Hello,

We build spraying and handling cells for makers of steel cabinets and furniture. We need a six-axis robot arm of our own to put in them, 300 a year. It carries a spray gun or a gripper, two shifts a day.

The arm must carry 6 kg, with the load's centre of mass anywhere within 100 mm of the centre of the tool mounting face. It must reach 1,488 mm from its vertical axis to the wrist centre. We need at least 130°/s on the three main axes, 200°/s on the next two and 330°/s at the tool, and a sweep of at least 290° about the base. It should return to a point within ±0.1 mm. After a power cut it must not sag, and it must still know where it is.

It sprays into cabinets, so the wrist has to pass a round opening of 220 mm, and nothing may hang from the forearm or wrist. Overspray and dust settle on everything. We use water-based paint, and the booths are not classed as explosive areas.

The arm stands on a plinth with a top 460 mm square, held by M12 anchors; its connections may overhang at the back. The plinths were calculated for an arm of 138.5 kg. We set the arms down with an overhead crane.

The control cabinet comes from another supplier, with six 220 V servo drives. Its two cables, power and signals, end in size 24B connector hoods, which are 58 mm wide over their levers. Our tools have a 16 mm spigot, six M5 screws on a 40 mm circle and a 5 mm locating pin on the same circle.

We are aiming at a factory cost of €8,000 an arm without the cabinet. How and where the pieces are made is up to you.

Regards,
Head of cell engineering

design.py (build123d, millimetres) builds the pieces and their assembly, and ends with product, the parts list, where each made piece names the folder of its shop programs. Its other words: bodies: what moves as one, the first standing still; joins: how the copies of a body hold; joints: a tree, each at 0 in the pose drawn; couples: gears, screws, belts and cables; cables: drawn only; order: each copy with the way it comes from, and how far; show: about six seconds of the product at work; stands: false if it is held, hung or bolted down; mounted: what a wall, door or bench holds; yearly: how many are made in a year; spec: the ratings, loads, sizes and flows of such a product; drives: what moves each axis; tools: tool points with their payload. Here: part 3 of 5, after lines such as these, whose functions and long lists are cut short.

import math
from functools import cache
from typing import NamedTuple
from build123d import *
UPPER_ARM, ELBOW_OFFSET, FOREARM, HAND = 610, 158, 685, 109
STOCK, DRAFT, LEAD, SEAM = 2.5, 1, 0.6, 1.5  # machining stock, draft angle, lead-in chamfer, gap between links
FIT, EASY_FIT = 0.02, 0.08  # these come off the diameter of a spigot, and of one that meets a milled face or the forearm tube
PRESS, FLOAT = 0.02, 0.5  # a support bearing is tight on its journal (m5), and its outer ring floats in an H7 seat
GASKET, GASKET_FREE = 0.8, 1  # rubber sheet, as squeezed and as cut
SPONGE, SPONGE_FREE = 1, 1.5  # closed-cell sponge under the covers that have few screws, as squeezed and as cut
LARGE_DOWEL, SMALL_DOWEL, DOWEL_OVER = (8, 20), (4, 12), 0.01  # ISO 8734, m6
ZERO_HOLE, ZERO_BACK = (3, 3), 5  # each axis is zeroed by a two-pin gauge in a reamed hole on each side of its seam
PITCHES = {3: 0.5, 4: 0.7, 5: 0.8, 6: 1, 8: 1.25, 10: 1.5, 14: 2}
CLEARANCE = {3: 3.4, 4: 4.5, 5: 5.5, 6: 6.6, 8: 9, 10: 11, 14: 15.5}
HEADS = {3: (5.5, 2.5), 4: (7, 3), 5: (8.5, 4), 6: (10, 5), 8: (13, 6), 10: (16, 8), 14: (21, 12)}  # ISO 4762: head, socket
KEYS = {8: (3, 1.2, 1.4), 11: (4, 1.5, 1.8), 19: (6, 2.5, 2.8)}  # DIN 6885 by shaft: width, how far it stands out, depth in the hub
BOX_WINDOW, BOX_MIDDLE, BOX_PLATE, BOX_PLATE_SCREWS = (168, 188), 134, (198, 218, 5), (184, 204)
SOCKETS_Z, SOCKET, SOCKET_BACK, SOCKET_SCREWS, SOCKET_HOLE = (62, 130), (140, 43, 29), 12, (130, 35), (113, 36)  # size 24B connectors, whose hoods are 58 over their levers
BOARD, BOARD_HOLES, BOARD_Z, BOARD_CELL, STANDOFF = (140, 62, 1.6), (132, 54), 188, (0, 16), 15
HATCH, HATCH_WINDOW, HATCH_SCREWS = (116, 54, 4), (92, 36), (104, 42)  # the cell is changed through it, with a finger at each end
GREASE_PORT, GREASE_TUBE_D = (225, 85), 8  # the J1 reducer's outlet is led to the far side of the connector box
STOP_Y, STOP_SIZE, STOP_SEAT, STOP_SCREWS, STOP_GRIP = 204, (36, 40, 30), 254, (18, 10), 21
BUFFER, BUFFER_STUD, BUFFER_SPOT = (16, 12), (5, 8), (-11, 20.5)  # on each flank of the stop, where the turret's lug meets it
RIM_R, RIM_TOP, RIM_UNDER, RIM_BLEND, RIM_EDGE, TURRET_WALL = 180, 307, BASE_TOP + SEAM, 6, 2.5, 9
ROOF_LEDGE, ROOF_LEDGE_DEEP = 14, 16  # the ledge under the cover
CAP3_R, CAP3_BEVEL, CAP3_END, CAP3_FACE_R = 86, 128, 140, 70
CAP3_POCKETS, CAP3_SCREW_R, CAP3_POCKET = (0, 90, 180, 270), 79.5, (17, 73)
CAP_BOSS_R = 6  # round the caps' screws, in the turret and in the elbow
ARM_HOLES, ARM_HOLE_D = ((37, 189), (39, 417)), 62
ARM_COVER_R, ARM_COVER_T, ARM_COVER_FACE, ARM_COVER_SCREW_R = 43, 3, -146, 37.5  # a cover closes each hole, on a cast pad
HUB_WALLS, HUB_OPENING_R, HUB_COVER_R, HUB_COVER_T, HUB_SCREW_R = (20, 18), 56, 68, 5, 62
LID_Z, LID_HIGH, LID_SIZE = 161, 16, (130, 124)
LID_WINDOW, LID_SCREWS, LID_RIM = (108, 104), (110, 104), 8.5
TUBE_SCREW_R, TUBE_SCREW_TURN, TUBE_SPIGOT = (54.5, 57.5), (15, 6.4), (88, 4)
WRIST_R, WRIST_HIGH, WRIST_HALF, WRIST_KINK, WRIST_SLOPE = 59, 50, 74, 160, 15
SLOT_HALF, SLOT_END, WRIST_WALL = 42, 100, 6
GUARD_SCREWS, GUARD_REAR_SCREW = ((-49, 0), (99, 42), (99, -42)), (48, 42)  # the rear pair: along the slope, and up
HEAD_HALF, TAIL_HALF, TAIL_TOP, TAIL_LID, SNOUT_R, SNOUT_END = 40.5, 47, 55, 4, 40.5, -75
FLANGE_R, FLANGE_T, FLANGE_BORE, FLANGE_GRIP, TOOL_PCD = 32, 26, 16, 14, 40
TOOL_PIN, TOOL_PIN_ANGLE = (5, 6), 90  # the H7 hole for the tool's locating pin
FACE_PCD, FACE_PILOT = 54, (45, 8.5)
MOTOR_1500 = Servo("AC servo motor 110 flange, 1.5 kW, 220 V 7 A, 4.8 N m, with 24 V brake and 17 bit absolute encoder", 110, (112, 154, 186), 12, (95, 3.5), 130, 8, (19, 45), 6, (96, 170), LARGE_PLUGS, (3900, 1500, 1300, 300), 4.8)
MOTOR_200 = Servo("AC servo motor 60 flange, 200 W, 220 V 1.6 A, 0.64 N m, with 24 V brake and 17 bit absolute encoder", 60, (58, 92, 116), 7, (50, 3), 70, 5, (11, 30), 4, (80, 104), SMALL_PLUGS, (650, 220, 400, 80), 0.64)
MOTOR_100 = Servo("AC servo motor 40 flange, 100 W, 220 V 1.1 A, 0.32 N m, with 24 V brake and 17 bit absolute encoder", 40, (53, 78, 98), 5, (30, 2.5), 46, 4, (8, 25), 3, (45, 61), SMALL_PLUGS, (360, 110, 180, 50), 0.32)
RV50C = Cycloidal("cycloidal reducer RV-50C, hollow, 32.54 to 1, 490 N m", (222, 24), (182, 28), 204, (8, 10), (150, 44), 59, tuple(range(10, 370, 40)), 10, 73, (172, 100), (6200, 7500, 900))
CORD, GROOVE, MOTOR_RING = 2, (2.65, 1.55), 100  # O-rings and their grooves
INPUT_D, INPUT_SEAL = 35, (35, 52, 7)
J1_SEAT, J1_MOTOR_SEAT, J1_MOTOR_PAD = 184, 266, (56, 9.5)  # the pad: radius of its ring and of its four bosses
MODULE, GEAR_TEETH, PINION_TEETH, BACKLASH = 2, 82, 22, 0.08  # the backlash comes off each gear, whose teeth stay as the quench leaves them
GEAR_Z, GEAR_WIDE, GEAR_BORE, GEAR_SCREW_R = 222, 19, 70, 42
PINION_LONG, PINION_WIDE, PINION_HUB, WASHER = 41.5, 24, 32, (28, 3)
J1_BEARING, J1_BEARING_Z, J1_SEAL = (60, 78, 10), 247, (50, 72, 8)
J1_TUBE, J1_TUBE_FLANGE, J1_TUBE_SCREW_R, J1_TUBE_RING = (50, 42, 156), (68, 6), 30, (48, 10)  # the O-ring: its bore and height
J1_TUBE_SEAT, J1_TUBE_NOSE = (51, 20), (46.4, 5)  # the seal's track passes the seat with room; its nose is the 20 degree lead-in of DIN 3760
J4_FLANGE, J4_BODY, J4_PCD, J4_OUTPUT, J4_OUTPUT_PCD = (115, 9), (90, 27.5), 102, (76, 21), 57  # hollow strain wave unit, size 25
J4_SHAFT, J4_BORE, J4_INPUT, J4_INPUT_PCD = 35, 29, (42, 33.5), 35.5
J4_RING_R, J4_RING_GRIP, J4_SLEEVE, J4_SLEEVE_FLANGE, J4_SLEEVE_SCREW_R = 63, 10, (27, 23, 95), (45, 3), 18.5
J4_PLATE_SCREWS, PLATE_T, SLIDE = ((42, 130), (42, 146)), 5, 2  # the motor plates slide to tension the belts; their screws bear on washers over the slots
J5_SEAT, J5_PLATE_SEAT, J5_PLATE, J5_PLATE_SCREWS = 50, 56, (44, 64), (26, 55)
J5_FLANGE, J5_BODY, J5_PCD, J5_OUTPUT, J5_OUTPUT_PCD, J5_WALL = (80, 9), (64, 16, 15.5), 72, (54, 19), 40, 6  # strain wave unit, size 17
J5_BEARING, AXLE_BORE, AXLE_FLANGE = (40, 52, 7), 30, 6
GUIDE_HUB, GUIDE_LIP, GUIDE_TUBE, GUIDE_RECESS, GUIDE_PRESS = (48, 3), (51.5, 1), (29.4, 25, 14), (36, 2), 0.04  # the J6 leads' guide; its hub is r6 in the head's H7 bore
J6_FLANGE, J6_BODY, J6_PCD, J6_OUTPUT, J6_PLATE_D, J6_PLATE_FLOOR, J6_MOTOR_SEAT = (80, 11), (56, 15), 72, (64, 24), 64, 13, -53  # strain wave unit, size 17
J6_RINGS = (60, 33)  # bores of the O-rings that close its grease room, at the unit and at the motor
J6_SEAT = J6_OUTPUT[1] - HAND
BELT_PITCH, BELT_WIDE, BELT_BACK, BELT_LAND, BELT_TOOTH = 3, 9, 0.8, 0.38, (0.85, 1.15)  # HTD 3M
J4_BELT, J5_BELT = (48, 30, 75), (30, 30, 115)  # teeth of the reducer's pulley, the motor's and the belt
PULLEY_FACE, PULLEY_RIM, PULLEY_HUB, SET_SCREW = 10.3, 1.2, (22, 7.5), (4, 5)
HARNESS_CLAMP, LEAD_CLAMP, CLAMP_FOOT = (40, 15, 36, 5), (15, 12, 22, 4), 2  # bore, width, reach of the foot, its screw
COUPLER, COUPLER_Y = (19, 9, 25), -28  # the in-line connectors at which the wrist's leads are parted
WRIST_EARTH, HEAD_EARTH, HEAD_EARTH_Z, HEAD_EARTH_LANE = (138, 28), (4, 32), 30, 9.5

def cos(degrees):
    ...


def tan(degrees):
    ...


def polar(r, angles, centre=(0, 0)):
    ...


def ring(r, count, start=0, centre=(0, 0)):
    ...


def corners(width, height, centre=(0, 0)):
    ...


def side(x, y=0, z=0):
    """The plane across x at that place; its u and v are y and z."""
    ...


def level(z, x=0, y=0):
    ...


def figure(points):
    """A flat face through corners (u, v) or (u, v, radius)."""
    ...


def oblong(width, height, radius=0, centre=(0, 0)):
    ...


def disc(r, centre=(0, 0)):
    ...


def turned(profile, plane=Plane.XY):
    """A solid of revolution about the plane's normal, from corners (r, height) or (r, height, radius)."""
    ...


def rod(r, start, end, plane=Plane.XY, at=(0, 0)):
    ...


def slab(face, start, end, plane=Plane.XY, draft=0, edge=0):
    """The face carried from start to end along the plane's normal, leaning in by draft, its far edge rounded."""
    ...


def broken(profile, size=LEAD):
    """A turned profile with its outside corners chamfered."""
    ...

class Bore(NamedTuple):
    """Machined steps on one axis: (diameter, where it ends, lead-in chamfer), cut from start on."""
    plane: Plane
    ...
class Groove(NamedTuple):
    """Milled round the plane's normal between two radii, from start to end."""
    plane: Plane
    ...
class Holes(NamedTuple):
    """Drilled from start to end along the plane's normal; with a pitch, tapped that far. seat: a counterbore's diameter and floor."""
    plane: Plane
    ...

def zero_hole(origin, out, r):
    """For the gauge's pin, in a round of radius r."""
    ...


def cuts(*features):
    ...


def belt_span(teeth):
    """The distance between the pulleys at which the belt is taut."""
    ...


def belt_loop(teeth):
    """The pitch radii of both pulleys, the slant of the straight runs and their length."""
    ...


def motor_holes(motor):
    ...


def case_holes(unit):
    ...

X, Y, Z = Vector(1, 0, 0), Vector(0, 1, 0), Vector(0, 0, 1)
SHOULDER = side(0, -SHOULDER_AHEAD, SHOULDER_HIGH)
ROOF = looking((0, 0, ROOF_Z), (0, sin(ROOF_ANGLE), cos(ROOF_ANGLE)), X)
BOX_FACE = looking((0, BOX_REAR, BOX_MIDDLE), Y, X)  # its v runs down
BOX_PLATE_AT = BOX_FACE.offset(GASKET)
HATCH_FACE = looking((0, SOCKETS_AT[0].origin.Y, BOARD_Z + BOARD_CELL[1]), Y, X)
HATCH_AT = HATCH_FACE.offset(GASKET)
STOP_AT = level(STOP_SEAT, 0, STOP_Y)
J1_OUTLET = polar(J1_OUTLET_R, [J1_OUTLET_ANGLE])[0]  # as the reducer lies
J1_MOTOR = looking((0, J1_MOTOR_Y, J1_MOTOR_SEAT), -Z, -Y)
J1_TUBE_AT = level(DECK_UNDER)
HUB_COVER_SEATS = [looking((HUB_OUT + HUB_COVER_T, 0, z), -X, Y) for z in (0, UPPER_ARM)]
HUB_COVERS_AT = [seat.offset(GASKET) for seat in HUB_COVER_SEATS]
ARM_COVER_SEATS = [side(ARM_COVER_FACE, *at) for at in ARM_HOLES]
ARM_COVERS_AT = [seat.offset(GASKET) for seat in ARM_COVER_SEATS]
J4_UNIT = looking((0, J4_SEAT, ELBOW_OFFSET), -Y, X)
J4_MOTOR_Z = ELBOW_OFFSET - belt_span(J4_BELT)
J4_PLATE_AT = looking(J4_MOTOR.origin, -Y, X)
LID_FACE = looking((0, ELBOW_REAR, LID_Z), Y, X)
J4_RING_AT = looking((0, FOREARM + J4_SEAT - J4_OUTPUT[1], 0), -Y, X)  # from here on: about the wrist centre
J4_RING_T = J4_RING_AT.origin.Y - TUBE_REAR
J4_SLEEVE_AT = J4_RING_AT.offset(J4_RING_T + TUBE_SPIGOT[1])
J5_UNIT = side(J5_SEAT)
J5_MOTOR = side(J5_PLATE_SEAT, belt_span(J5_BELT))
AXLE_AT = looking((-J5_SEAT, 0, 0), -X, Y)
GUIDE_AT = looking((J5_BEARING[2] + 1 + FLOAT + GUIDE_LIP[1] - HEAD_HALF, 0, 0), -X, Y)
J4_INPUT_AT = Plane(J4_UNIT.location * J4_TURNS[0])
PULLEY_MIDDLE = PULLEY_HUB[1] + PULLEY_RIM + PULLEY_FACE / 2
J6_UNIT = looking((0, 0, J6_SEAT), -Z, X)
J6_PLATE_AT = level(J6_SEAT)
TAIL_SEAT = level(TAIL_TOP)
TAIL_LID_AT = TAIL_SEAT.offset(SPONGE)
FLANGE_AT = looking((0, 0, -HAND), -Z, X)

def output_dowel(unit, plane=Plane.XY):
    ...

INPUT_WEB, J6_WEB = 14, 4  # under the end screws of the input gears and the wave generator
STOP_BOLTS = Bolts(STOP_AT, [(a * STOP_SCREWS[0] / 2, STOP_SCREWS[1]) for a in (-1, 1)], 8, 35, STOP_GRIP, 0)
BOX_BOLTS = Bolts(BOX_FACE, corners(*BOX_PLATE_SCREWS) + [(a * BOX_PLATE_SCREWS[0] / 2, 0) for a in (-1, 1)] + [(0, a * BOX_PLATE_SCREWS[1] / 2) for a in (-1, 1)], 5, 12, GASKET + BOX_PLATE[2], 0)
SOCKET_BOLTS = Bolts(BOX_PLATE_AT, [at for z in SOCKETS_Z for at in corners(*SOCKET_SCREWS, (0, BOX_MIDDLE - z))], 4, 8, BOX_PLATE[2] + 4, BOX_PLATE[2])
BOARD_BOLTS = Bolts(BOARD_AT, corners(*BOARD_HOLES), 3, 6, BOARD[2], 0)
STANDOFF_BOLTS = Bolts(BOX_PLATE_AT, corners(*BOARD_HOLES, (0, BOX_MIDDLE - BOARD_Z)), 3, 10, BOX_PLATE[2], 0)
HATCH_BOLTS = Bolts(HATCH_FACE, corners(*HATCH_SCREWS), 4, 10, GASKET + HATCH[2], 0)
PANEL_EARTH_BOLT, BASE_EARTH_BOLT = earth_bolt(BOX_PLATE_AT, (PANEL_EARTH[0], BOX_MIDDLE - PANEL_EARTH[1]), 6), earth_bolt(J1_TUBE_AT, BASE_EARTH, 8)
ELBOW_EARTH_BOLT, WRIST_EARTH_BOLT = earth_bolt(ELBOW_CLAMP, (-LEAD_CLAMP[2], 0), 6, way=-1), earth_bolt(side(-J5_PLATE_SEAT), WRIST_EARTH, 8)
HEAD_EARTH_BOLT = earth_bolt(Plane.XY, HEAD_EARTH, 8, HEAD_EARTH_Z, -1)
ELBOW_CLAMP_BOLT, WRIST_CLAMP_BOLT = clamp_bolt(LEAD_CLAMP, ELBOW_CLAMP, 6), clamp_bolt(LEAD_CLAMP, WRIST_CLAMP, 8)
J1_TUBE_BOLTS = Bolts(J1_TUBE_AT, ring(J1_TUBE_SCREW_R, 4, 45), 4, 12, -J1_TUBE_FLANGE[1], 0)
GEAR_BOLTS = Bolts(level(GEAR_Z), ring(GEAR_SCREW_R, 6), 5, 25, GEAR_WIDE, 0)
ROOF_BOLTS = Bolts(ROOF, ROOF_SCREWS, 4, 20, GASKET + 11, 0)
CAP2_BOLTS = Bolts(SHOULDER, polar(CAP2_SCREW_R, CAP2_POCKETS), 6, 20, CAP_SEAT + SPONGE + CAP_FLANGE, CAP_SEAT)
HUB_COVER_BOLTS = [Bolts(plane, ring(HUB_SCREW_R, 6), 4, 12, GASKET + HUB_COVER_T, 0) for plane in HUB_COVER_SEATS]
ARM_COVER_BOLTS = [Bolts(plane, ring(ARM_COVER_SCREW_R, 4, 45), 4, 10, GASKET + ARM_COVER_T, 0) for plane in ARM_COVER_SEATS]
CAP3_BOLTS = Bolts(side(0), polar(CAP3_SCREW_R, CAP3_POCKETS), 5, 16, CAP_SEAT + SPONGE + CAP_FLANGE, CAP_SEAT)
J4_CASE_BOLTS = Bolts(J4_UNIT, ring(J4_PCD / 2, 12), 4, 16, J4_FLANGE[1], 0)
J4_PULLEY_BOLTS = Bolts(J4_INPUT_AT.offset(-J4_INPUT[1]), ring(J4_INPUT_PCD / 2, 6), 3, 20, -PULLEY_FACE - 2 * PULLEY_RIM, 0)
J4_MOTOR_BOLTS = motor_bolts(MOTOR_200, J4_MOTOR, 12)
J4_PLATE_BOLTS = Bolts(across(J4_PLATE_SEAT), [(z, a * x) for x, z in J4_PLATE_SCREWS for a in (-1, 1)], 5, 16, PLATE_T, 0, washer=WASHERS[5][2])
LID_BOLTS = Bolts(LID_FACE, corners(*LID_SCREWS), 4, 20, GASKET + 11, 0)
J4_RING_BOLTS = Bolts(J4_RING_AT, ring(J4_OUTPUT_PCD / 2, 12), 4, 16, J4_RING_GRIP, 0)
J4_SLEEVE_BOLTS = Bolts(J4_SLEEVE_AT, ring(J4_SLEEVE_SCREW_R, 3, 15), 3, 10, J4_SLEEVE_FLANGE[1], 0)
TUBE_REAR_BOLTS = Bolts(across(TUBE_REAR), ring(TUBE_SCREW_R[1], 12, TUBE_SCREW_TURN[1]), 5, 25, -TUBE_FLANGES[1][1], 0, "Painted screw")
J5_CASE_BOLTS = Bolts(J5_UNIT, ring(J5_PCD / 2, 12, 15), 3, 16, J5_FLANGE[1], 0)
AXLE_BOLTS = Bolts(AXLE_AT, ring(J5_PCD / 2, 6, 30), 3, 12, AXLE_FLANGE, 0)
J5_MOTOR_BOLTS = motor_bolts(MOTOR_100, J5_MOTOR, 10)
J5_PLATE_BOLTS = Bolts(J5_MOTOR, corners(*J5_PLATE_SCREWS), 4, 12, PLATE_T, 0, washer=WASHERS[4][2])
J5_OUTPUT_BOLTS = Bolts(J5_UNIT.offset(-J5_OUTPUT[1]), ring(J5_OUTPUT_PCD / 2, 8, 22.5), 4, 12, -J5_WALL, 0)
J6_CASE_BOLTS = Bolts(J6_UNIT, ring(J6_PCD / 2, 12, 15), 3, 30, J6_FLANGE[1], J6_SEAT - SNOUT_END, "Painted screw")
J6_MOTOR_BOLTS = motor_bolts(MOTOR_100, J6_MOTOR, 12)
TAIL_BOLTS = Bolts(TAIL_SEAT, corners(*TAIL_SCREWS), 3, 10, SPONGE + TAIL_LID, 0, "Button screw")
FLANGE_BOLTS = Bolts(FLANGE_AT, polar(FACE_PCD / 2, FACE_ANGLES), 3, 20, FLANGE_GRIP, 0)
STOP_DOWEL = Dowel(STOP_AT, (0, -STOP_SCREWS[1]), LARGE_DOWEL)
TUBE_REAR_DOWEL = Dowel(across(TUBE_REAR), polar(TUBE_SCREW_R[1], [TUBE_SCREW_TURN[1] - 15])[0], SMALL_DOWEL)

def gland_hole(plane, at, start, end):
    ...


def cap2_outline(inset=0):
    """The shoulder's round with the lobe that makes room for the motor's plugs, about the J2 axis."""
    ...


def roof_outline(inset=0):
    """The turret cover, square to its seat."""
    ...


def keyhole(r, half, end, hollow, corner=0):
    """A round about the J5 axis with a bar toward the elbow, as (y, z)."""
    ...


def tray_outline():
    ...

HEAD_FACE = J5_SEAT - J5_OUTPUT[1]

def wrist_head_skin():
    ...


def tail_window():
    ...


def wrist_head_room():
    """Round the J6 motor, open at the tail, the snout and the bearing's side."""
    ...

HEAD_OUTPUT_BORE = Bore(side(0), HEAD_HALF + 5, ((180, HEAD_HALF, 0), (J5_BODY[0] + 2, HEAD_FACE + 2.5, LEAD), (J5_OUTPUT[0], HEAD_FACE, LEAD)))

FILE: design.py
HEAD_BEARING_BORE = Bore(side(0), -HEAD_HALF - 5, ((180, -HEAD_HALF, 0), (J5_BEARING[1], GUIDE_AT.origin.X, LEAD), (GUIDE_HUB[0], HEAD_FACE - J5_WALL, 0)))
SNOUT_BORE = Bore(Plane.XY, SNOUT_END - 10, ((2 * SNOUT_R + 6, SNOUT_END, 0), (J6_PLATE_D, J6_MOTOR_SEAT + 1, LEAD)))
HEAD_EARTH_HOLE = HEAD_EARTH_BOLT.tapped()._replace(start=HEAD_EARTH_Z + STOCK, seat=(13, HEAD_EARTH_Z))
HEAD_ZERO = zero_hole((ZERO_BACK - HEAD_HALF, 0, 0), Y, WRIST_R)


def make_wrist_head():
    with BuildPart() as head:
        add(wrist_head_skin())
        add(wrist_head_room(), mode=Mode.SUBTRACT)
        split(bisect_by=TAIL_SEAT, keep=Keep.BOTTOM)
        add(cuts(HEAD_OUTPUT_BORE, HEAD_BEARING_BORE, SNOUT_BORE), mode=Mode.SUBTRACT)
        add(cuts(J5_OUTPUT_BOLTS.clear(), J6_CASE_BOLTS.tapped(), TAIL_BOLTS.tapped(), HEAD_EARTH_HOLE, HEAD_ZERO), mode=Mode.SUBTRACT)
    return head.part


# ================================================================ turned pieces
def revolved(profile, *holes):
    """A turned piece with its holes."""
    with BuildPart() as piece:
        with BuildSketch(Plane.XZ):
            add(figure(profile))
        revolve(axis=Axis.Z)
        if holes:
            add(cuts(*holes), mode=Mode.SUBTRACT)
    return piece.part


def spigot(d, play=FIT):
    return (d - play) / 2


def tooth_gap(teeth):
    """The gap between two involute teeth of 20 degrees, about +x."""
    pitch = MODULE * teeth / 2
    base, root, tip = pitch * cos(20), pitch - 1.25 * MODULE, pitch + 1.2 * MODULE
    roll = lambda r: math.tan(math.acos(base / r)) - math.acos(base / r)
    flank = lambda r, way: polar(r, [way * math.degrees((math.pi * MODULE / 4 + BACKLASH / 2) / pitch + roll(max(r, base)) - roll(pitch))])[0]
    foot, start = root + 0.3 * MODULE, max(base, root + 0.4 * MODULE)
    with BuildSketch() as gap:
        with BuildLine():
            for way in (-1, 1):
                Line(flank(foot, way), flank(start, way))
                ThreePointArc(*[flank(r, way) for r in (start, (start + tip) / 2 - 0.2, tip)])
            ThreePointArc(flank(foot, -1), (root, 0), flank(foot, 1))
            Line(flank(tip, -1), flank(tip, 1))
        make_face()
    return gap.face()


def keyway(d, start, end, play=0):
    """The slot in a hub for the key of a shaft of that diameter, on +x."""
    width, _, deep = KEYS[d]
    return slab(oblong(d / 2 + deep, width + play, 0, ((d / 2 + deep) / 2, 0)), start, end)


# the J1 spur stage
GEAR_TIP, PINION_TIP = (MODULE * (teeth + 2) / 2 for teeth in (GEAR_TEETH, PINION_TEETH))
GEAR_PROFILE = broken([(GEAR_BORE / 2, 0), (GEAR_TIP, 0), (GEAR_TIP, GEAR_WIDE), (GEAR_BORE / 2, GEAR_WIDE)], 1)
GEAR_HOLES = GEAR_BOLTS.within(level(GEAR_Z)).clear()
PINION_AT = J1_MOTOR.offset(MOTOR_1500.pilot[1] + 0.5)
PINION_BORE, PINION_TEETH_FROM = MOTOR_1500.shaft[0], PINION_LONG - PINION_WIDE
PINION_PROFILE = broken([(PINION_BORE / 2, 0), (PINION_HUB / 2, 0), (PINION_HUB / 2, PINION_TEETH_FROM), (PINION_TIP, PINION_TEETH_FROM), (PINION_TIP, PINION_LONG), (PINION_BORE / 2, PINION_LONG)])
WASHER_BORE = CLEARANCE[MOTOR_1500.end_thread]


def make_centre_gear():
    with BuildPart() as gear:
        add(revolved(GEAR_PROFILE, GEAR_HOLES))
        gap = slab(tooth_gap(GEAR_TEETH), -1, GEAR_WIDE + 1)
        with PolarLocations(0, GEAR_TEETH, 180 / GEAR_TEETH):
            add(gap, mode=Mode.SUBTRACT)
    return gear.part


def make_pinion():
    with BuildPart() as pinion:
        add(revolved(PINION_PROFILE))
        gap = slab(tooth_gap(PINION_TEETH), PINION_TEETH_FROM - 1, PINION_LONG + 1)
        with PolarLocations(0, PINION_TEETH, 180 / PINION_TEETH):
            add(gap, mode=Mode.SUBTRACT)
        add(keyway(PINION_BORE, 0, PINION_LONG), mode=Mode.SUBTRACT)  # DIN 6885
    return pinion.part


def make_end_washer():
    with BuildPart() as washer:
        with BuildSketch():
            Circle(WASHER[0] / 2)
            Circle(WASHER_BORE / 2, mode=Mode.SUBTRACT)
        extrude(amount=WASHER[1])
    return washer.part


# the tube that leads the harness through the J1 reducer; the turret's lip seal runs on its top
CABLE_TUBE_PROFILE = broken([(J1_TUBE[1] / 2, -J1_TUBE_FLANGE[1]), (J1_TUBE_FLANGE[0] / 2, -J1_TUBE_FLANGE[1]), (J1_TUBE_FLANGE[0] / 2, 0), (spigot(J1_TUBE_SEAT[0]), 0),
                             (spigot(J1_TUBE_SEAT[0]), J1_TUBE_SEAT[1]), (spigot(J1_TUBE[0]), J1_TUBE_SEAT[1] + 2), (spigot(J1_TUBE[0]), J1_TUBE[2] - J1_TUBE_NOSE[1]),
                             (J1_TUBE_NOSE[0] / 2, J1_TUBE[2]), (J1_TUBE[1] / 2, J1_TUBE[2])])
CABLE_TUBE_HOLES = J1_TUBE_BOLTS.within(J1_TUBE_AT).clear()


def make_cable_tube():
    with BuildPart() as tube:
        add(revolved(CABLE_TUBE_PROFILE, CABLE_TUBE_HOLES))
        with BuildSketch(level(J1_TUBE_RING[1])):  # O-ring groove
            Circle(J1_TUBE[0])
            Circle(J1_TUBE_RING[0] / 2, mode=Mode.SUBTRACT)
        extrude(amount=GROOVE[0] / 2, both=True, mode=Mode.SUBTRACT)
    return tube.part


# the ring between the J4 reducer and the forearm tube, and the sleeve that keeps the cables off the reducer's hollow shaft
J4_RING_TOP = J4_RING_T + TUBE_SPIGOT[1]
J4_RING_PROFILE = broken([(J4_SLEEVE[0] / 2, 0), (J4_OUTPUT[0] / 2, 0), (J4_OUTPUT[0] / 2, -3), (J4_RING_R, -3), (J4_RING_R, J4_RING_T), (spigot(TUBE_SPIGOT[0], EASY_FIT), J4_RING_T),
                          (spigot(TUBE_SPIGOT[0], EASY_FIT), J4_RING_TOP), (J4_SLEEVE[0] / 2, J4_RING_TOP)])
J4_RING_HOLES = [J4_RING_BOLTS.within(J4_RING_AT).clear(J4_RING_TOP), TUBE_REAR_BOLTS.within(J4_RING_AT).tapped(J4_RING_T + 3), J4_SLEEVE_BOLTS.within(J4_RING_AT).tapped()]
J4_RING_SLOT = TUBE_REAR_DOWEL.within(J4_RING_AT).slot()
SLEEVE_R = J4_SLEEVE[0] / 2 - 0.05
SLEEVE_PROFILE = broken([(J4_SLEEVE[1] / 2, -J4_SLEEVE[2]), (SLEEVE_R, -J4_SLEEVE[2]), (SLEEVE_R, 0), (J4_SLEEVE_FLANGE[0] / 2, 0), (J4_SLEEVE_FLANGE[0] / 2, J4_SLEEVE_FLANGE[1]), (J4_SLEEVE[1] / 2, J4_SLEEVE_FLANGE[1])])
SLEEVE_HOLES = J4_SLEEVE_BOLTS.within(J4_SLEEVE_AT).clear()


def make_forearm_ring():
    return revolved(J4_RING_PROFILE, *J4_RING_HOLES, J4_RING_SLOT)


def make_cable_sleeve():
    return revolved(SLEEVE_PROFILE, SLEEVE_HOLES)


# the hollow stub axle that carries the head's free side and passes the J6 cables
AXLE_CHEEK, AXLE_SHOULDER, AXLE_JOURNAL = SLOT_HALF - J5_SEAT, HEAD_HALF - 1 - J5_SEAT, J5_BEARING[0] + PRESS
AXLE_PROFILE = broken([(AXLE_BORE / 2, AXLE_SHOULDER - J5_BEARING[2]), (AXLE_JOURNAL / 2, AXLE_SHOULDER - J5_BEARING[2]), (AXLE_JOURNAL / 2, AXLE_SHOULDER), (J5_BEARING[0] / 2 + 2, AXLE_SHOULDER),
                       (J5_BEARING[0] / 2 + 2, AXLE_CHEEK), (spigot(J5_BODY[0], EASY_FIT), AXLE_CHEEK), (spigot(J5_BODY[0], EASY_FIT), 0), (J5_FLANGE[0] / 2, 0), (J5_FLANGE[0] / 2, AXLE_FLANGE), (AXLE_BORE / 2, AXLE_FLANGE)])
AXLE_HOLES = AXLE_BOLTS.within(AXLE_AT).clear()


def make_stub_axle():
    return revolved(AXLE_PROFILE, AXLE_HOLES)

# the guide that turns with the head inside the stub axle; its rubber grip holds the J6 leads, so that their plugs take no load
GUIDE_HUB_R, GUIDE_FLOOR = (GUIDE_HUB[0] + GUIDE_PRESS) / 2, GUIDE_RECESS[1] - GUIDE_HUB[1]
GUIDE_PROFILE = broken([(GUIDE_RECESS[0] / 2, -GUIDE_HUB[1]), (GUIDE_HUB_R, -GUIDE_HUB[1]), (GUIDE_HUB_R, 0), (GUIDE_LIP[0] / 2, 0), (GUIDE_LIP[0] / 2, GUIDE_LIP[1]), (GUIDE_TUBE[0] / 2, GUIDE_LIP[1]),
                        (GUIDE_TUBE[0] / 2, GUIDE_TUBE[2]), (GUIDE_TUBE[1] / 2, GUIDE_TUBE[2]), (GUIDE_TUBE[1] / 2, GUIDE_FLOOR), (GUIDE_RECESS[0] / 2, GUIDE_FLOOR)], 0.3)


def make_lead_guide():
    return revolved(GUIDE_PROFILE)


# the cup that joins the J6 motor to its reducer; only its flange shows
CUP_FLANGE, CUP_HIGH = SNOUT_END - J6_SEAT, J6_MOTOR_SEAT - J6_SEAT
CUP_PROFILE = broken([(J6_BODY[0] / 2, 0), (SNOUT_R, 0), (SNOUT_R, CUP_FLANGE), (spigot(J6_PLATE_D), CUP_FLANGE), (spigot(J6_PLATE_D), CUP_HIGH), (MOTOR_100.pilot[0] / 2, CUP_HIGH),
                      (MOTOR_100.pilot[0] / 2, CUP_HIGH - J6_PLATE_FLOOR), (J6_BODY[0] / 2, CUP_HIGH - J6_PLATE_FLOOR)])
CUP_HOLES = [J6_CASE_BOLTS._replace(head=0).within(J6_PLATE_AT).clear(), J6_MOTOR_BOLTS.within(J6_PLATE_AT).tapped()]
CUP_GROOVE = Groove(Plane.XY, (J6_RINGS[1] + CORD - GROOVE[0]) / 2, (J6_RINGS[1] + CORD + GROOVE[0]) / 2, CUP_HIGH, CUP_HIGH - GROOVE[1])
CUP_ZERO = zero_hole((0, 0, ZERO_BACK), -X, SNOUT_R)


def make_motor_cup():
    return revolved(CUP_PROFILE, *CUP_HOLES, CUP_GROOVE, CUP_ZERO)


FLANGE_PROFILE = broken([(FACE_PILOT[0] / 2, 0), (FLANGE_R, 0), (FLANGE_R, FLANGE_T), (FLANGE_BORE / 2, FLANGE_T), (FLANGE_BORE / 2, FACE_PILOT[1] + 0.5), (FACE_PILOT[0] / 2, FACE_PILOT[1] + 0.5)])
FLANGE_HOLES = [FLANGE_BOLTS.within(FLANGE_AT).clear(FLANGE_T), Holes(Plane.XY, ring(TOOL_PCD / 2, 6), FLANGE_T, FLANGE_T - 10, 5, PITCHES[5], through=False),
                Holes(Plane.XY, polar(TOOL_PCD / 2, [TOOL_PIN_ANGLE]), FLANGE_T, FLANGE_T - TOOL_PIN[1], TOOL_PIN[0], through=False, reamed=True)]
FLANGE_ZERO = zero_hole((0, 0, ZERO_BACK), -X, FLANGE_R)


def make_tool_flange():
    return revolved(FLANGE_PROFILE, *FLANGE_HOLES, FLANGE_ZERO)


# ================================================================ plates and gaskets
def plate(outline, thickness, windows=(), holes=()):
    """A piece cut from sheet."""
    with BuildPart() as piece:
        with BuildSketch():
            add(outline)
            for window in windows:
                add(window, mode=Mode.SUBTRACT)
        extrude(amount=thickness)
        if holes:
            add(cuts(*holes), mode=Mode.SUBTRACT)
    return piece.part


def screw_holes(bolts, plane, slide=(0, 0)):
    """Clearance holes for the screws in a plate on that plane; with slide, slots."""
    d, local = CLEARANCE[bolts.m], bolts.within(plane)
    spots = [local.plane.from_local_coords((*at, 0)) for at in local.spots]
    return [oblong(d + 2 * slide[0], d + 2 * slide[1], d / 2, (p.X, p.Y)) if any(slide) else disc(d / 2, (p.X, p.Y)) for p in spots]


PANEL_HOLES = [SOCKET_BOLTS.within(BOX_PLATE_AT).tapped(0), PANEL_EARTH_BOLT.within(BOX_PLATE_AT).tapped(BOX_PLATE[2]), HATCH_BOLTS.within(BOX_PLATE_AT).tapped(-BOX_PLATE[2]),
              STANDOFF_BOLTS.within(BOX_PLATE_AT).clear()]
HUB_COVER_TAP = gland_hole(Plane.XY, (0, 0), HUB_COVER_T, 0)
J4_PLATE_TAPS = [J4_MOTOR_BOLTS.within(J4_PLATE_AT).tapped(PLATE_T), *[bolts.within(J4_PLATE_AT).tapped(-PLATE_T) for bolts in (ELBOW_CLAMP_BOLT, ELBOW_EARTH_BOLT)]]
J5_PLATE_TAPS = J5_MOTOR_BOLTS.within(J5_MOTOR).tapped(PLATE_T)
STOP_HOLES = STOP_BOLTS.within(STOP_AT).clear(STOP_SIZE[2])
STOP_DOWEL_HOLE = STOP_DOWEL.within(STOP_AT).easy()
BUFFER_HOLES = [Holes(side(0), [BUFFER_SPOT], way * STOP_SIZE[0] / 2, way * (STOP_SIZE[0] / 2 - BUFFER_STUD[1] - 1.5), BUFFER_STUD[0], PITCHES[BUFFER_STUD[0]], through=False) for way in (1, -1)]
STOP_CORNER = 2


def make_connector_plate():
    windows = [oblong(*SOCKET_HOLE, 3, (0, BOX_MIDDLE - z)) for z in SOCKETS_Z]  # cut-outs for size 24B bulkhead housings
    windows.append(oblong(*HATCH_WINDOW, 4, (0, BOX_MIDDLE - HATCH_FACE.origin.Z)))
    return plate(oblong(*BOX_PLATE[:2], 7), BOX_PLATE[2], windows + screw_holes(BOX_BOLTS, BOX_PLATE_AT), PANEL_HOLES)


def make_connector_gasket():
    return plate(oblong(*BOX_PLATE[:2], 7), GASKET_FREE, [oblong(*BOX_WINDOW, 10), *screw_holes(BOX_BOLTS, BOX_FACE)])


def make_battery_hatch():
    return plate(oblong(*HATCH[:2], 6), HATCH[2], screw_holes(HATCH_BOLTS, HATCH_AT))


def make_hatch_gasket():
    return plate(oblong(*HATCH[:2], 6), GASKET_FREE, [oblong(*HATCH_WINDOW, 4), *screw_holes(HATCH_BOLTS, HATCH_FACE)])


def make_turret_gasket():
    return plate(roof_outline(0.5), GASKET_FREE, [roof_outline(ROOF_LEDGE), *screw_holes(ROOF_BOLTS, ROOF)])


def make_elbow_gasket():
    return plate(oblong(LID_SIZE[0] - 1, LID_SIZE[1] - 1, 14), GASKET_FREE, [oblong(*LID_WINDOW, 14), *screw_holes(LID_BOLTS, LID_FACE)])


def make_shoulder_cap_gasket():
    with BuildSketch() as window:
        add(cap2_outline(TURRET_WALL))
        with Locations(*CAP2_BOLTS.spots):
            Circle(CAP_BOSS_R + 2, mode=Mode.SUBTRACT)
    return plate(cap2_outline(0.5), SPONGE_FREE, [window.face(), *screw_holes(CAP2_BOLTS, SHOULDER)])


def make_elbow_cap_gasket():
    return plate(disc(CAP3_R - 0.5), SPONGE_FREE, [disc(CAP3_POCKET[1]), *screw_holes(CAP3_BOLTS, side(0))])


def make_hub_gasket():
    return plate(disc(HUB_COVER_R), GASKET_FREE, [disc(HUB_OPENING_R), *screw_holes(HUB_COVER_BOLTS[0], HUB_COVER_SEATS[0])])


def make_tail_gasket():
    return plate(oblong(2 * HEAD_HALF, 2 * TAIL_HALF, 1.5), SPONGE_FREE, [tail_window(), *screw_holes(TAIL_BOLTS, TAIL_SEAT)])


KINK_R = 10  # the wrist's gasket is cut flat, and bends over the kink of the land
KINK_FROM, KINK_LONG = WRIST_KINK - KINK_R * tan(WRIST_SLOPE / 2), math.radians(WRIST_SLOPE) * (KINK_R + SPONGE_FREE / 2)


def wrist_gasket_blank():
    slope, (along, up) = 2 * KINK_FROM + KINK_LONG - WRIST_KINK, GUARD_REAR_SCREW
    holes = [disc(CLEARANCE[3] / 2, at) for at in (*GUARD_SCREWS, (slope + along, up), (slope + along, -up))]
    return plate(keyhole(WRIST_R - 0.5, WRIST_HIGH - 0.5, slope + along + 8, 24, 2), SPONGE_FREE, [tray_outline(), oblong(along - 10, 70, 6, (slope + along / 2 + 3, 0)), *holes])


def make_wrist_gasket():
    blank, kink = wrist_gasket_blank(), Axis((KINK_FROM, 0, -KINK_R), Y)
    with BuildPart() as gasket:
        add(blank)
        split(bisect_by=side(KINK_FROM), keep=Keep.BOTTOM)
        revolve(gasket.faces().sort_by(Axis.X)[-1], kink, WRIST_SLOPE)
        add((Pos(-KINK_LONG, 0, 0) * blank.solid().split(side(KINK_FROM + KINK_LONG))).rotate(kink, WRIST_SLOPE))
    return gasket.part


def make_hub_cover():
    return plate(disc(HUB_COVER_R), HUB_COVER_T, screw_holes(HUB_COVER_BOLTS[0], HUB_COVERS_AT[0]), [HUB_COVER_TAP])


def make_arm_cover():
    return plate(disc(ARM_COVER_R), ARM_COVER_T, screw_holes(ARM_COVER_BOLTS[0], ARM_COVERS_AT[0]))


def make_arm_gasket():
    return plate(disc(ARM_COVER_R), GASKET_FREE, [disc(ARM_HOLE_D / 2), *screw_holes(ARM_COVER_BOLTS[0], ARM_COVER_SEATS[0])])


def make_roll_motor_plate():
    """Two ears reach up past the wrist's leads to the ledges in the elbow; they carry the leads' clamp and an earth lug."""
    half, (x, low), (_, high) = MOTOR_200.square / 2 + 2, *J4_PLATE_SCREWS
    low, high = round(low - J4_MOTOR_Z) - 10, round(high - J4_MOTOR_Z) + 9
    top, reach = round(ELBOW_OFFSET - J4_MOTOR_Z) + 7, LEAD_CLAMP[2]
    flank = [(half, -half, 6), (half, low - 6, 4), (x + 8, low, 4), (x + 8, high, 4), (reach + 6, top, 4), (reach - 7, top, 4), (reach - 7, half + 1, 4)]
    outline = figure(flank + [(-u, v, r) for u, v, r in flank[::-1]])
    return plate(outline, PLATE_T, [disc(MOTOR_200.pilot[0] / 2 + 0.1), *screw_holes(J4_PLATE_BOLTS, J4_PLATE_AT, (0, SLIDE))], J4_PLATE_TAPS)


def make_bend_motor_plate():
    return plate(oblong(*J5_PLATE, 4), PLATE_T, [disc(MOTOR_100.pilot[0] / 2 + 0.1), *screw_holes(J5_PLATE_BOLTS, J5_MOTOR, (SLIDE, 0))], [J5_PLATE_TAPS])


def make_tail_lid():
    return plate(oblong(2 * HEAD_HALF, 2 * TAIL_HALF, 1.5), TAIL_LID, screw_holes(TAIL_BOLTS, TAIL_LID_AT))


def make_stop_block():
    with BuildPart() as block:
        with BuildSketch():
            RectangleRounded(*STOP_SIZE[:2], STOP_CORNER)
        extrude(amount=STOP_SIZE[2])
        add(cuts(STOP_HOLES, STOP_DOWEL_HOLE, *BUFFER_HOLES), mode=Mode.SUBTRACT)
    return block.part


BOARD_CORNER, BOARD_HOLE = 3, 3.2
CELL_PEGS, CELL_PEG_D = (46.5, 12), 2.6  # the holder of an AA lithium cell, on the side of the hatch
BOARD_PLUGS, BOARD_HEADER = [(21 * (k - 2.5), -19) for k in range(6)], (-42, 8)  # the encoders' sockets, and the lead from the signal connector


def make_battery_board():
    return plate(oblong(*BOARD[:2], BOARD_CORNER), BOARD[2], [disc(BOARD_HOLE / 2, at) for at in BOARD_BOLTS.spots] + [disc(CELL_PEG_D / 2, at) for at in corners(*CELL_PEGS, BOARD_CELL)[::2]])


# ================================================================ bought: motors
def rotor_rounds(motor):
    """(radius, from, to) of the rotor's journal, core, brake disc and code disc."""
    (stator, brake, encoder), size = motor.ends, motor.square
    return [(motor.shaft[0] / 2 + 2.5, 8 - encoder, motor.pilot[1] + 0.5), (size / 4, 8 - stator, -motor.flange - 8), (0.33 * size, -(stator + brake) / 2 - 2, -(stator + brake) / 2 + 2), (size / 4, 6 - encoder, 8 - encoder)]


def face_groove(bore, z):
    """For an O-ring in a face at that height."""
    return turned(corners(GROOVE[0], 2 * GROOVE[1], ((bore + CORD) / 2, z)))


def socket_outline(plug, over=0):
    """One corner is cut off as its key."""
    u, v = (size / 2 - 2 + over for size in plug[:2])
    return figure([(u, v, 1), (-u, v, 1), (-u, -v, 1), (u - v / 2, -v), (u, -v / 2)])


def socket_planes(motor):
    return [side(motor.square / 2, 0, -z) for z in motor.sockets]


def motor_case(motor, index):
    """The stator with its flange (0), the brake (1) or the encoder (2); the body's corners are cut back for the screws."""
    front, back = -(0, *motor.ends)[index], -motor.ends[index]
    flats, head = motor.square - index // 2 * 2, HEADS[motor.screw][0]
    with BuildPart() as case:
        with BuildSketch(level(back)):
            Rectangle(flats, flats)
            Rectangle(motor.pcd - head - 2, motor.pcd - head - 2, rotation=45, mode=Mode.INTERSECT)
        extrude(amount=front - back)
        if index == 0:
            with BuildSketch():
                Rectangle(flats, flats)
                Circle((motor.pcd + head) / 2 + 1.5, mode=Mode.INTERSECT)
                with Locations(*motor_holes(motor)):
                    Circle(CLEARANCE[motor.screw] / 2, mode=Mode.SUBTRACT)
            extrude(amount=-motor.flange)
            add(turned(broken([(0, -1), (spigot(motor.pilot[0]), -1), (spigot(motor.pilot[0]), motor.pilot[1]), (0, motor.pilot[1])], 0.5)))
            if motor is MOTOR_1500:
                add(face_groove(MOTOR_RING, 0), mode=Mode.SUBTRACT)
        for plane, plug in zip(socket_planes(motor), motor.plugs):
            if back < plane.origin.Z < front:
                add(slab(socket_outline(plug), -2, plug[2], plane))
        add([rod(r + (0.4 if k else 0.03), start - 0.1, end + 0.1) for k, (r, start, end) in enumerate(rotor_rounds(motor))], mode=Mode.SUBTRACT)
    return case.part


def key(d, start, end):
    """A parallel key, DIN 6885 A, in its shaft, on +x."""
    width, proud, _ = KEYS[d]
    return slab(oblong(width - FIT, end - start, (width - FIT) / 2, (0, (start + end) / 2)), 0, d / 2 + proud, side(0))


def shaft_thread(motor):
    return Holes(Plane.XY, [(0, 0)], motor.shaft[1], motor.shaft[1] - 2.5 * motor.end_thread, motor.end_thread, PITCHES[motor.end_thread], through=False)


def motor_rotor(motor):
    d, long = motor.shaft
    with BuildPart() as rotor:
        add([rod(*size) for size in rotor_rounds(motor)])
        add(turned(broken([(0, -1), (spigot(d), -1), (spigot(d), long), (0, long)], 0.5)))
        add(key(d, motor.pilot[1] + 5, long - 2))
        add(cuts(shaft_thread(motor)), mode=Mode.SUBTRACT)
    return rotor.part


def motor_plug(plug):
    with BuildPart() as body:
        with BuildSketch(level(0.5)):
            RectangleRounded(*plug[:2], 2)
        extrude(amount=plug[3] - 0.5)
        chamfer(body.faces().sort_by(Axis.Z)[-1].edges(), 1)
        with BuildSketch():
            add(socket_outline(plug, -0.01))
        extrude(amount=plug[2], mode=Mode.SUBTRACT)
    return body.part


# ================================================================ bought: cycloidal reducers
def output_threads(unit):
    top = unit.output[1]
    return Holes(Plane.XY, polar(unit.output_r, unit.output_angles), top, top - 2 * unit.output_screw - 2, unit.output_screw, PITCHES[unit.output_screw], through=False)


def cycloidal_case(unit):
    (d, high), (pilot, deep), r = unit.flange, unit.pilot, unit.output[0] / 2 + 0.1
    with BuildPart() as case:
        add(revolved(broken([(r, -deep), (spigot(pilot), -deep), (spigot(pilot), 0), (d / 2, 0), (d / 2, high), (r, high)], 0.5), Holes(Plane.XY, case_holes(unit), high, 0, CLEARANCE[unit.screws[1]])))
        add(rod(r + 5, 7.9 - deep, high - 7.9), mode=Mode.SUBTRACT)  # for the main bearing and the discs
        add(face_groove(unit.rings[0], -deep), mode=Mode.SUBTRACT)
    return case.part


def cycloidal_carrier(unit):
    r, top, back = spigot(unit.output[0]), unit.output[1], 1 - unit.pilot[1]
    with BuildPart() as carrier:
        add(revolved(broken([(unit.bore / 2, back), (r, back), (r, top), (unit.bore / 2, top)], 0.5), output_threads(unit)))
        add(turned([(r - 1, back + 7), (r + 5, back + 7), (r + 5, unit.flange[1] - 8), (r - 1, unit.flange[1] - 8)]))
        add(face_groove(unit.rings[1], top), mode=Mode.SUBTRACT)
        if unit is RV50C:
            add(rod(3, back, top, at=J1_OUTLET), mode=Mode.SUBTRACT)  # grease way
        else:
            add(cuts(output_dowel(unit).tight()), mode=Mode.SUBTRACT)
    return carrier.part


def input_gear(motor, reach):
    """The sun pinion of a solid reducer, bored and keyed for the motor's shaft, about the motor's face."""
    (d, long), start, r = motor.shaft, motor.pilot[1] + 1, INPUT_D / 2
    screw, head = CLEARANCE[motor.end_thread] / 2, HEADS[motor.end_thread][0] / 2 + 0.5
    with BuildPart() as gear:
        add(revolved(broken([(d / 2, start), (r, start), (r, long + 5), (r - 5, long + 15), (r - 5, reach), (head, reach), (head, long + INPUT_WEB), (screw, long + INPUT_WEB), (screw, long), (d / 2, long)], 0.5)))
        add(keyway(d, start, long - 1), mode=Mode.SUBTRACT)
    return gear.part


GEAR_THREADS = GEAR_BOLTS.tapped(-8)


def make_input_sleeve():
    """The hollow sun gear of the J1 reducer, with the seat of the centre gear and a journal; about the base's origin."""
    bore, r, low, journal = J1_TUBE[0] / 2 + 1.5, RV50C.bore / 2 - 0.05, J1_SEAT - 20, (J1_BEARING[0] + PRESS) / 2
    return revolved(broken([(bore, low), (r, low), (r, GEAR_Z - 8), (GEAR_SCREW_R + 8, GEAR_Z - 8), (GEAR_SCREW_R + 8, GEAR_Z), (spigot(GEAR_BORE), GEAR_Z), (spigot(GEAR_BORE), GEAR_Z + GEAR_WIDE),
                            (journal + 2.5, GEAR_Z + GEAR_WIDE), (journal + 2.5, J1_BEARING_Z), (journal, J1_BEARING_Z), (journal, J1_BEARING_Z + J1_BEARING[2]), (bore, J1_BEARING_Z + J1_BEARING[2])], 0.5), GEAR_THREADS)


# ================================================================ bought: strain wave reducers
J4_OUTPUT_THREADS = J4_RING_BOLTS.within(J4_RING_AT.offset(-J4_OUTPUT[1])).tapped()
J4_INPUT_THREADS = J4_PULLEY_BOLTS.within(J4_INPUT_AT).tapped()
J5_OUTPUT_THREADS = J5_OUTPUT_BOLTS.within(J5_UNIT).tapped()
J6_OUTPUT_THREADS = Holes(Plane.XY, FLANGE_BOLTS.spots, J6_OUTPUT[1], J6_OUTPUT[1] - 8, 3, PITCHES[3], through=False)
J5_SHAFT, J5_SHAFT_END = MOTOR_100.shaft[0], 35


def make_roll_reducer_housing():
    (d, high), (body, deep), top, r, shaft = J4_FLANGE, J4_BODY, J4_OUTPUT[1] - 4, J4_OUTPUT[0] / 2 + 0.1, J4_INPUT[0] / 2 + 0.05
    return revolved([(shaft, -deep), (body / 2 - 0.5, -deep), (spigot(body), 0.5 - deep), (spigot(body), 0), (d / 2, 0), (d / 2, high), (body / 2, high), (body / 2, top), (r, top), (r, top - 4.9),
                     (r + 3, top - 4.9), (r + 3, 4.9), (r - 5, 4.9), (r - 5, -16), (shaft, -16)], J4_CASE_BOLTS.within(J4_UNIT).clear())


def make_roll_reducer_output():
    r, top, bore = spigot(J4_OUTPUT[0]), J4_OUTPUT[1], J4_SHAFT / 2 + 0.05
    return revolved([(bore, 5), (r + 3, 5), (r + 3, top - 9), (r, top - 9), (r, top - 0.5), (r - 0.5, top), (bore, top)], J4_OUTPUT_THREADS)


def make_roll_reducer_shaft():
    r, end, cam = spigot(J4_INPUT[0]), -J4_INPUT[1], J4_OUTPUT[0] / 2 - 5.5
    return revolved([(J4_BORE / 2, end), (r, end), (r, -15.9), (cam, -15.9), (cam, -4), (J4_SHAFT / 2, -4), (J4_SHAFT / 2, J4_OUTPUT[1] - 1), (J4_BORE / 2, J4_OUTPUT[1] - 1)], J4_INPUT_THREADS)


def make_bend_reducer_housing():
    (d, high), (body, deep, top), r, shaft = J5_FLANGE, J5_BODY, J5_OUTPUT[0] / 2 + 0.1, J5_SHAFT / 2 + 2.05
    return revolved([(r, -deep), (body / 2 - 0.5, -deep), (spigot(body), 0.5 - deep), (spigot(body), 0), (d / 2, 0), (d / 2, high), (body / 2 - 4, high), (body / 2 - 4, top), (shaft, top), (shaft, 6.1),
                     (r - 5, 6.1), (r - 5, -5.9), (r + 2, -5.9), (r + 2, -12.1), (r, -12.1)], J5_CASE_BOLTS.within(J5_UNIT).clear())


def make_bend_reducer_output():
    r, face = spigot(J5_OUTPUT[0]), -J5_OUTPUT[1]
    return revolved([(0, face), (r - 0.5, face), (r, face + 0.5), (r, -12), (r + 2, -12), (r + 2, -6), (0, -6)], J5_OUTPUT_THREADS)


def make_bend_reducer_shaft():
    r, cam, shoulder = spigot(J5_SHAFT), J5_OUTPUT[0] / 2 - 5.5, J5_BODY[2] + 0.5
    with BuildPart() as shaft:
        add(revolved([(0, -5.5), (cam, -5.5), (cam, 6), (r + 2, 6), (r + 2, shoulder), (r, shoulder), (r, J5_SHAFT_END - 0.5), (r - 0.5, J5_SHAFT_END), (0, J5_SHAFT_END)]))
        add(key(J5_SHAFT, shoulder + 1, J5_SHAFT_END - 2))
    return shaft.part


WAVE_R = 20  # of the J6 wave generator


def make_twist_reducer_housing():
    (d, high), (body, deep), r = J6_FLANGE, J6_BODY, J6_OUTPUT[0] / 2 - 5
    with BuildPart() as housing:
        add(revolved([(WAVE_R + 1.1, -deep), (body / 2 - 0.5, -deep), (spigot(body), 0.5 - deep), (spigot(body), 0), (d / 2, 0), (d / 2, high - 0.5), (d / 2 - 0.5, high), (r + 0.1, high), (r + 0.1, 8.1),
                      (r + 3.1, 8.1), (r + 3.1, 2.9), (WAVE_R + 1.1, 2.9)], J6_CASE_BOLTS._replace(face=0).within(J6_UNIT).clear()))
        add(face_groove(J6_RINGS[0], 0), mode=Mode.SUBTRACT)
    return housing.part


def make_twist_reducer_output():
    r, top, pilot, root = J6_OUTPUT[0] / 2, J6_OUTPUT[1], spigot(FACE_PILOT[0]), J6_FLANGE[1] + 0.5
    return revolved([(0, 3), (WAVE_R + 0.1, 3), (WAVE_R + 0.1, 1 - J6_BODY[1]), (WAVE_R + 1, 1 - J6_BODY[1]), (WAVE_R + 1, 3), (r - 2, 3), (r - 2, 8), (r - 5, 8), (r - 5, root), (r, root), (r, top - 0.5), (r - 0.5, top), (pilot, top), (pilot, top + FACE_PILOT[1] - 1), (pilot - 1, top + FACE_PILOT[1]),
                     (0, top + FACE_PILOT[1])], J6_OUTPUT_THREADS)


def make_wave_generator():
    """About the face of its motor."""
    (d, long), start, screw = MOTOR_100.shaft, 9, CLEARANCE[MOTOR_100.end_thread] / 2
    with BuildPart() as cam:
        add(revolved([(d / 2, start), (d + 1, start), (d + 1, long - 6), (WAVE_R, long - 6), (WAVE_R, long + J6_WEB), (screw, long + J6_WEB), (screw, long), (d / 2, long)]))
        add(keyway(d, start, long - 1), mode=Mode.SUBTRACT)
    return cam.part


# ================================================================ bought: belts, pulleys, bearings, seals
def belt_point(teeth, s, out):
    """So far along the belt, clockwise from the top of the reducer's pulley, and so far outside its pitch line."""
    big, small, slant, run = belt_loop(teeth)
    wrap = small * (math.pi - 2 * slant)
    s %= teeth[2] * BELT_PITCH
    if s < run + wrap:
        centre, r, turn, along = (0, big, math.pi / 2 - slant, s) if s < run else (belt_span(teeth), small, math.pi / 2 - slant - (s - run) / small, 0)
    else:
        s -= run + wrap
        centre, r, turn, along = (belt_span(teeth), small, slant - math.pi / 2, s) if s < run else (0, big, slant - math.pi / 2 - (s - run) / big, 0)
    return centre + (r + out) * math.cos(turn) + along * math.sin(turn), (r + out) * math.sin(turn) - along * math.cos(turn)


def timing_belt(teeth):
    big, small, slant, run = belt_loop(teeth)
    wrap, (half, deep) = small * (math.pi - 2 * slant), BELT_TOOTH
    back = [belt_point(teeth, s, BELT_BACK) for s in (0, run, run + wrap / 2, run + wrap, 2 * run + wrap, 2 * run + wrap + big)]
    tooth = [[belt_point(teeth, k * BELT_PITCH + u, -BELT_LAND - depth) for u, depth in ((-half, 0), (0, deep), (half, 0))] for k in range(teeth[2])]
    with BuildPart() as belt:
        with BuildSketch():
            with BuildLine():
                Line(back[0], back[1])
                ThreePointArc(*back[1:4])
                Line(back[3], back[4])
                ThreePointArc(back[4], back[5], back[0])
            make_face()
            make_face([edge for a, b in zip(tooth, tooth[1:] + tooth[:1]) for edge in (Edge.make_three_point_arc(*a), Edge.make_line(a[2], b[0]))], mode=Mode.SUBTRACT)
        extrude(amount=BELT_WIDE / 2, both=True)
    return belt.part


def pulley_rim(teeth, middle):
    """The toothed drum between its two flanges."""
    r = teeth * BELT_PITCH / (2 * math.pi) - BELT_LAND
    with BuildPart() as rim:
        with BuildSketch(level(middle)):
            Circle(r)
            with PolarLocations(r - 0.3, teeth):
                Circle(BELT_TOOTH[0] + 0.15, mode=Mode.SUBTRACT)
        extrude(amount=PULLEY_FACE / 2, both=True)
        add([rod(r + 2.2, middle + way * PULLEY_FACE / 2, middle + way * (PULLEY_FACE / 2 + PULLEY_RIM)) for way in (-1, 1)])
    return rim.part


def set_screw_hole(bore):
    return Holes(side(0), [(0, PULLEY_HUB[1] / 2)], PULLEY_HUB[0] / 2, bore / 2, SET_SCREW[0], PITCHES[SET_SCREW[0]])


def set_screw_at(bore):
    """Its tip bears on the key."""
    return side(bore / 2 + KEYS[bore][1] + SET_SCREW[1], 0, PULLEY_HUB[1] / 2).location


def keyed_pulley(bore):
    with BuildPart() as pulley:
        add(pulley_rim(J5_BELT[0], PULLEY_MIDDLE))
        add(rod(PULLEY_HUB[0] / 2, 0, PULLEY_HUB[1]))
        add([rod(bore / 2, 0, 2 * PULLEY_MIDDLE), keyway(bore, 0, 2 * PULLEY_MIDDLE), *cuts(set_screw_hole(bore))], mode=Mode.SUBTRACT)
    return pulley.part


def make_hollow_pulley():
    """About the J4 reducer's seat; a collar centres it on the hollow shaft."""
    end = -J4_INPUT[1]
    with BuildPart() as pulley:
        add(pulley_rim(J4_BELT[0], end - PULLEY_RIM - PULLEY_FACE / 2))
        add(turned([(J4_INPUT[0] / 2, end), (J4_INPUT[0] / 2 + 2.5, end), (J4_INPUT[0] / 2 + 2.5, end + 2), (J4_INPUT[0] / 2, end + 2)]))
        add([rod(J4_BORE / 2, end - 20, end), *cuts(J4_PULLEY_BOLTS.within(J4_INPUT_AT).clear())], mode=Mode.SUBTRACT)
    return pulley.part


def bearing_ring(size, outer):
    """The row of balls is drawn with the outer ring."""
    bore, outside, wide = size
    pitch, ball = (bore + outside) / 4, (outside - bore) / 4
    start, end = (pitch + 0.3 * ball, outside / 2) if outer else (bore / 2, pitch - 0.3 * ball)
    with BuildPart() as race:
        with BuildSketch(Plane.XZ):
            add(figure(broken([(start, 0), (end, 0), (end, wide), (start, wide)], 0.3)))
            with Locations((pitch, wide / 2)):
                Circle(ball / 2 + 0.03 * (not outer), mode=Mode.ADD if outer else Mode.SUBTRACT)
        revolve(axis=Axis.Z)
    return race.part


def lip_seal(size):
    """Its air side lies on z = 0; the lip is drawn as it sits on the shaft."""
    r, room, wide = size[0] / 2, (size[1] - size[0]) / 2, size[2]
    case = [(0.93, 0), (1, 0.1), (1, 0.9), (0.93, 1), (0.76, 1), (0.72, 0.95), (0.72, 0.28)]
    lip = [(0.3, 0.28), (0.25, 0.42), (0.38, 0.62), (0.36, 0.88), (0.23, 0.95), (0, 0.72), (0.2, 0.28), (0.22, 0)]
    return revolved([(r + a * room, b * wide) for a, b in case] + [(r + a * wide, b * wide) for a, b in lip])


def o_ring(bore):
    with BuildPart() as seal:
        Torus((bore + CORD) / 2, CORD / 2)
    return seal.part


# ================================================================ bought: screws and fittings
def with_socket(profile, flats, top, deep):
    with BuildPart() as screw:
        add(turned(profile))
        with BuildSketch(level(top)):
            RegularPolygon(flats / 2, 6, major_radius=False)
        extrude(amount=-deep, mode=Mode.SUBTRACT)
    return screw.part


def shank(m, length):
    point = min(0.12 * m, 0.6)
    return [(0, -length), (m / 2 - point, -length), (m / 2, point - length), (m / 2, 0)]


def cap_screw(m, length):
    """ISO 4762"""
    r, flats = HEADS[m][0] / 2, HEADS[m][1]
    return with_socket([*shank(m, length), (r, 0), (r, 0.9 * m), (r - 0.1 * m, m), (0, m)], flats, m, 0.55 * m)


def button_screw(m, length):
    """ISO 7380"""
    return with_socket([*shank(m, length), (0.95 * m, 0), (0.95 * m, 0.25), (0.72 * m, 0.38 * m), (0.42 * m, 0.55 * m), (0, 0.55 * m)], 2, 0.55 * m, 1.1)

def make_set_screw():
    """ISO 4026"""
    return with_socket([*shank(*SET_SCREW), (0, 0)], 2, 0, 2)


def make_grease_plug():
    """DIN 908 M10 x 1"""
    return with_socket([*shank(10, 8), (7, 0), (7, 2.5), (6.5, 3), (0, 3)], 5, 3, 5)


def flat_ring(size):
    with BuildPart() as washer:
        with BuildSketch():
            Circle(size[1] / 2)
            Circle(size[0] / 2, mode=Mode.SUBTRACT)
        extrude(amount=size[2])
    return washer.part


def dowel_pin(size):
    """ISO 8734"""
    r, long = (size[0] + DOWEL_OVER) / 2, size[1]
    return revolved(broken([(0, 0), (r, 0), (r, long), (0, long)], 0.1 * size[0]))


def make_buffer():
    """Polyurethane, bonded to a stud."""
    r, high = BUFFER[0] / 2, BUFFER[1]
    return revolved([*shank(*BUFFER_STUD), (r, 0), (r, high, 2), (0, high)])


GREASE_ELBOW, PORT_HEAD, PORT_LONG = (18, 20), 9, 24  # the elbow's height and reach; the port's hexagon and its length through the wall
PORT_THREAD = Holes(Plane.XY, [(0, 0)], PORT_HEAD, 0, 10, 1)


def make_grease_elbow():
    """Push-in elbow M10 x 1, with its mouth toward +x."""
    high, reach = GREASE_ELBOW
    with BuildPart() as elbow:
        add(turned([*shank(10, 8), (6.5, 0), (6.5, high + 6.8, 3), (0, high + 6.8)]))
        with BuildSketch():
            RegularPolygon(7, 6, major_radius=False)
        extrude(amount=6)
        add(rod(6.3, 0, reach, side(0, 0, high)))
        add([rod(2.5, -8, high + 2.8), rod(2.4, 0, reach, side(0, 0, high)), rod(GREASE_TUBE_D / 2, reach - 12, reach, side(0, 0, high))], mode=Mode.SUBTRACT)
    return elbow.part


def make_grease_port():
    """Push-in bulkhead fitting M14 x 1.5, with a port M10 x 1 in its head."""
    with BuildPart() as port:
        add(turned([(0, -PORT_LONG), (6, -PORT_LONG), (6, -11), (7, -10), (7, 0), (0, 0)]))
        with BuildSketch():
            RegularPolygon(17 / 2, 6, major_radius=False)
        extrude(amount=PORT_HEAD)
        add([*cuts(PORT_THREAD), rod(2.5, -PORT_LONG, 0), rod(GREASE_TUBE_D / 2, -PORT_LONG, 12 - PORT_LONG)], mode=Mode.SUBTRACT)
    return port.part


def cable_clamp(size):
    """A padded ratchet clamp as closed, on an angle foot toward +x. It is opened by hand, and its screw stays in."""
    bore, wide, reach, m = size
    with BuildPart() as clamp:
        with BuildSketch():
            Circle(bore / 2 + 2.5)
            with Locations((0, bore / 2 + 3)):
                Rectangle(8, 4)
            Circle(bore / 2, mode=Mode.SUBTRACT)
        extrude(amount=wide)
        with BuildSketch():
            SlotCenterPoint((reach / 2, 0), (reach, 0), 2 * m + 2)
            Circle(bore / 2 + 1, mode=Mode.SUBTRACT)
            with Locations((reach, 0)):
                Circle(CLEARANCE[m] / 2, mode=Mode.SUBTRACT)
        extrude(amount=CLAMP_FOOT)
    return clamp.part


def coupler_half(socket):
    """Of a keyed in-line connector along z: the socket's nose enters the plug's shroud."""
    wide, high, long = COUPLER
    nose = lambda play: figure([(wide / 2 - 1 + play, high / 2 - 1 + play), (1 - wide / 2 - play, high / 2 - 1 + play), (1 - wide / 2 - play, 1 - high / 2 - play),
                                (wide / 2 - 3, 1 - high / 2 - play), (wide / 2 - 1 + play, 3 - high / 2)])
    with BuildPart() as half:
        add(slab(oblong(wide, high, 1), *((4, long / 2) if socket else (-long / 2, 4))))
        add(slab(nose(0), -4, 4) if socket else slab(nose(0.01), -4.2, 4), mode=Mode.ADD if socket else Mode.SUBTRACT)
    return half.part
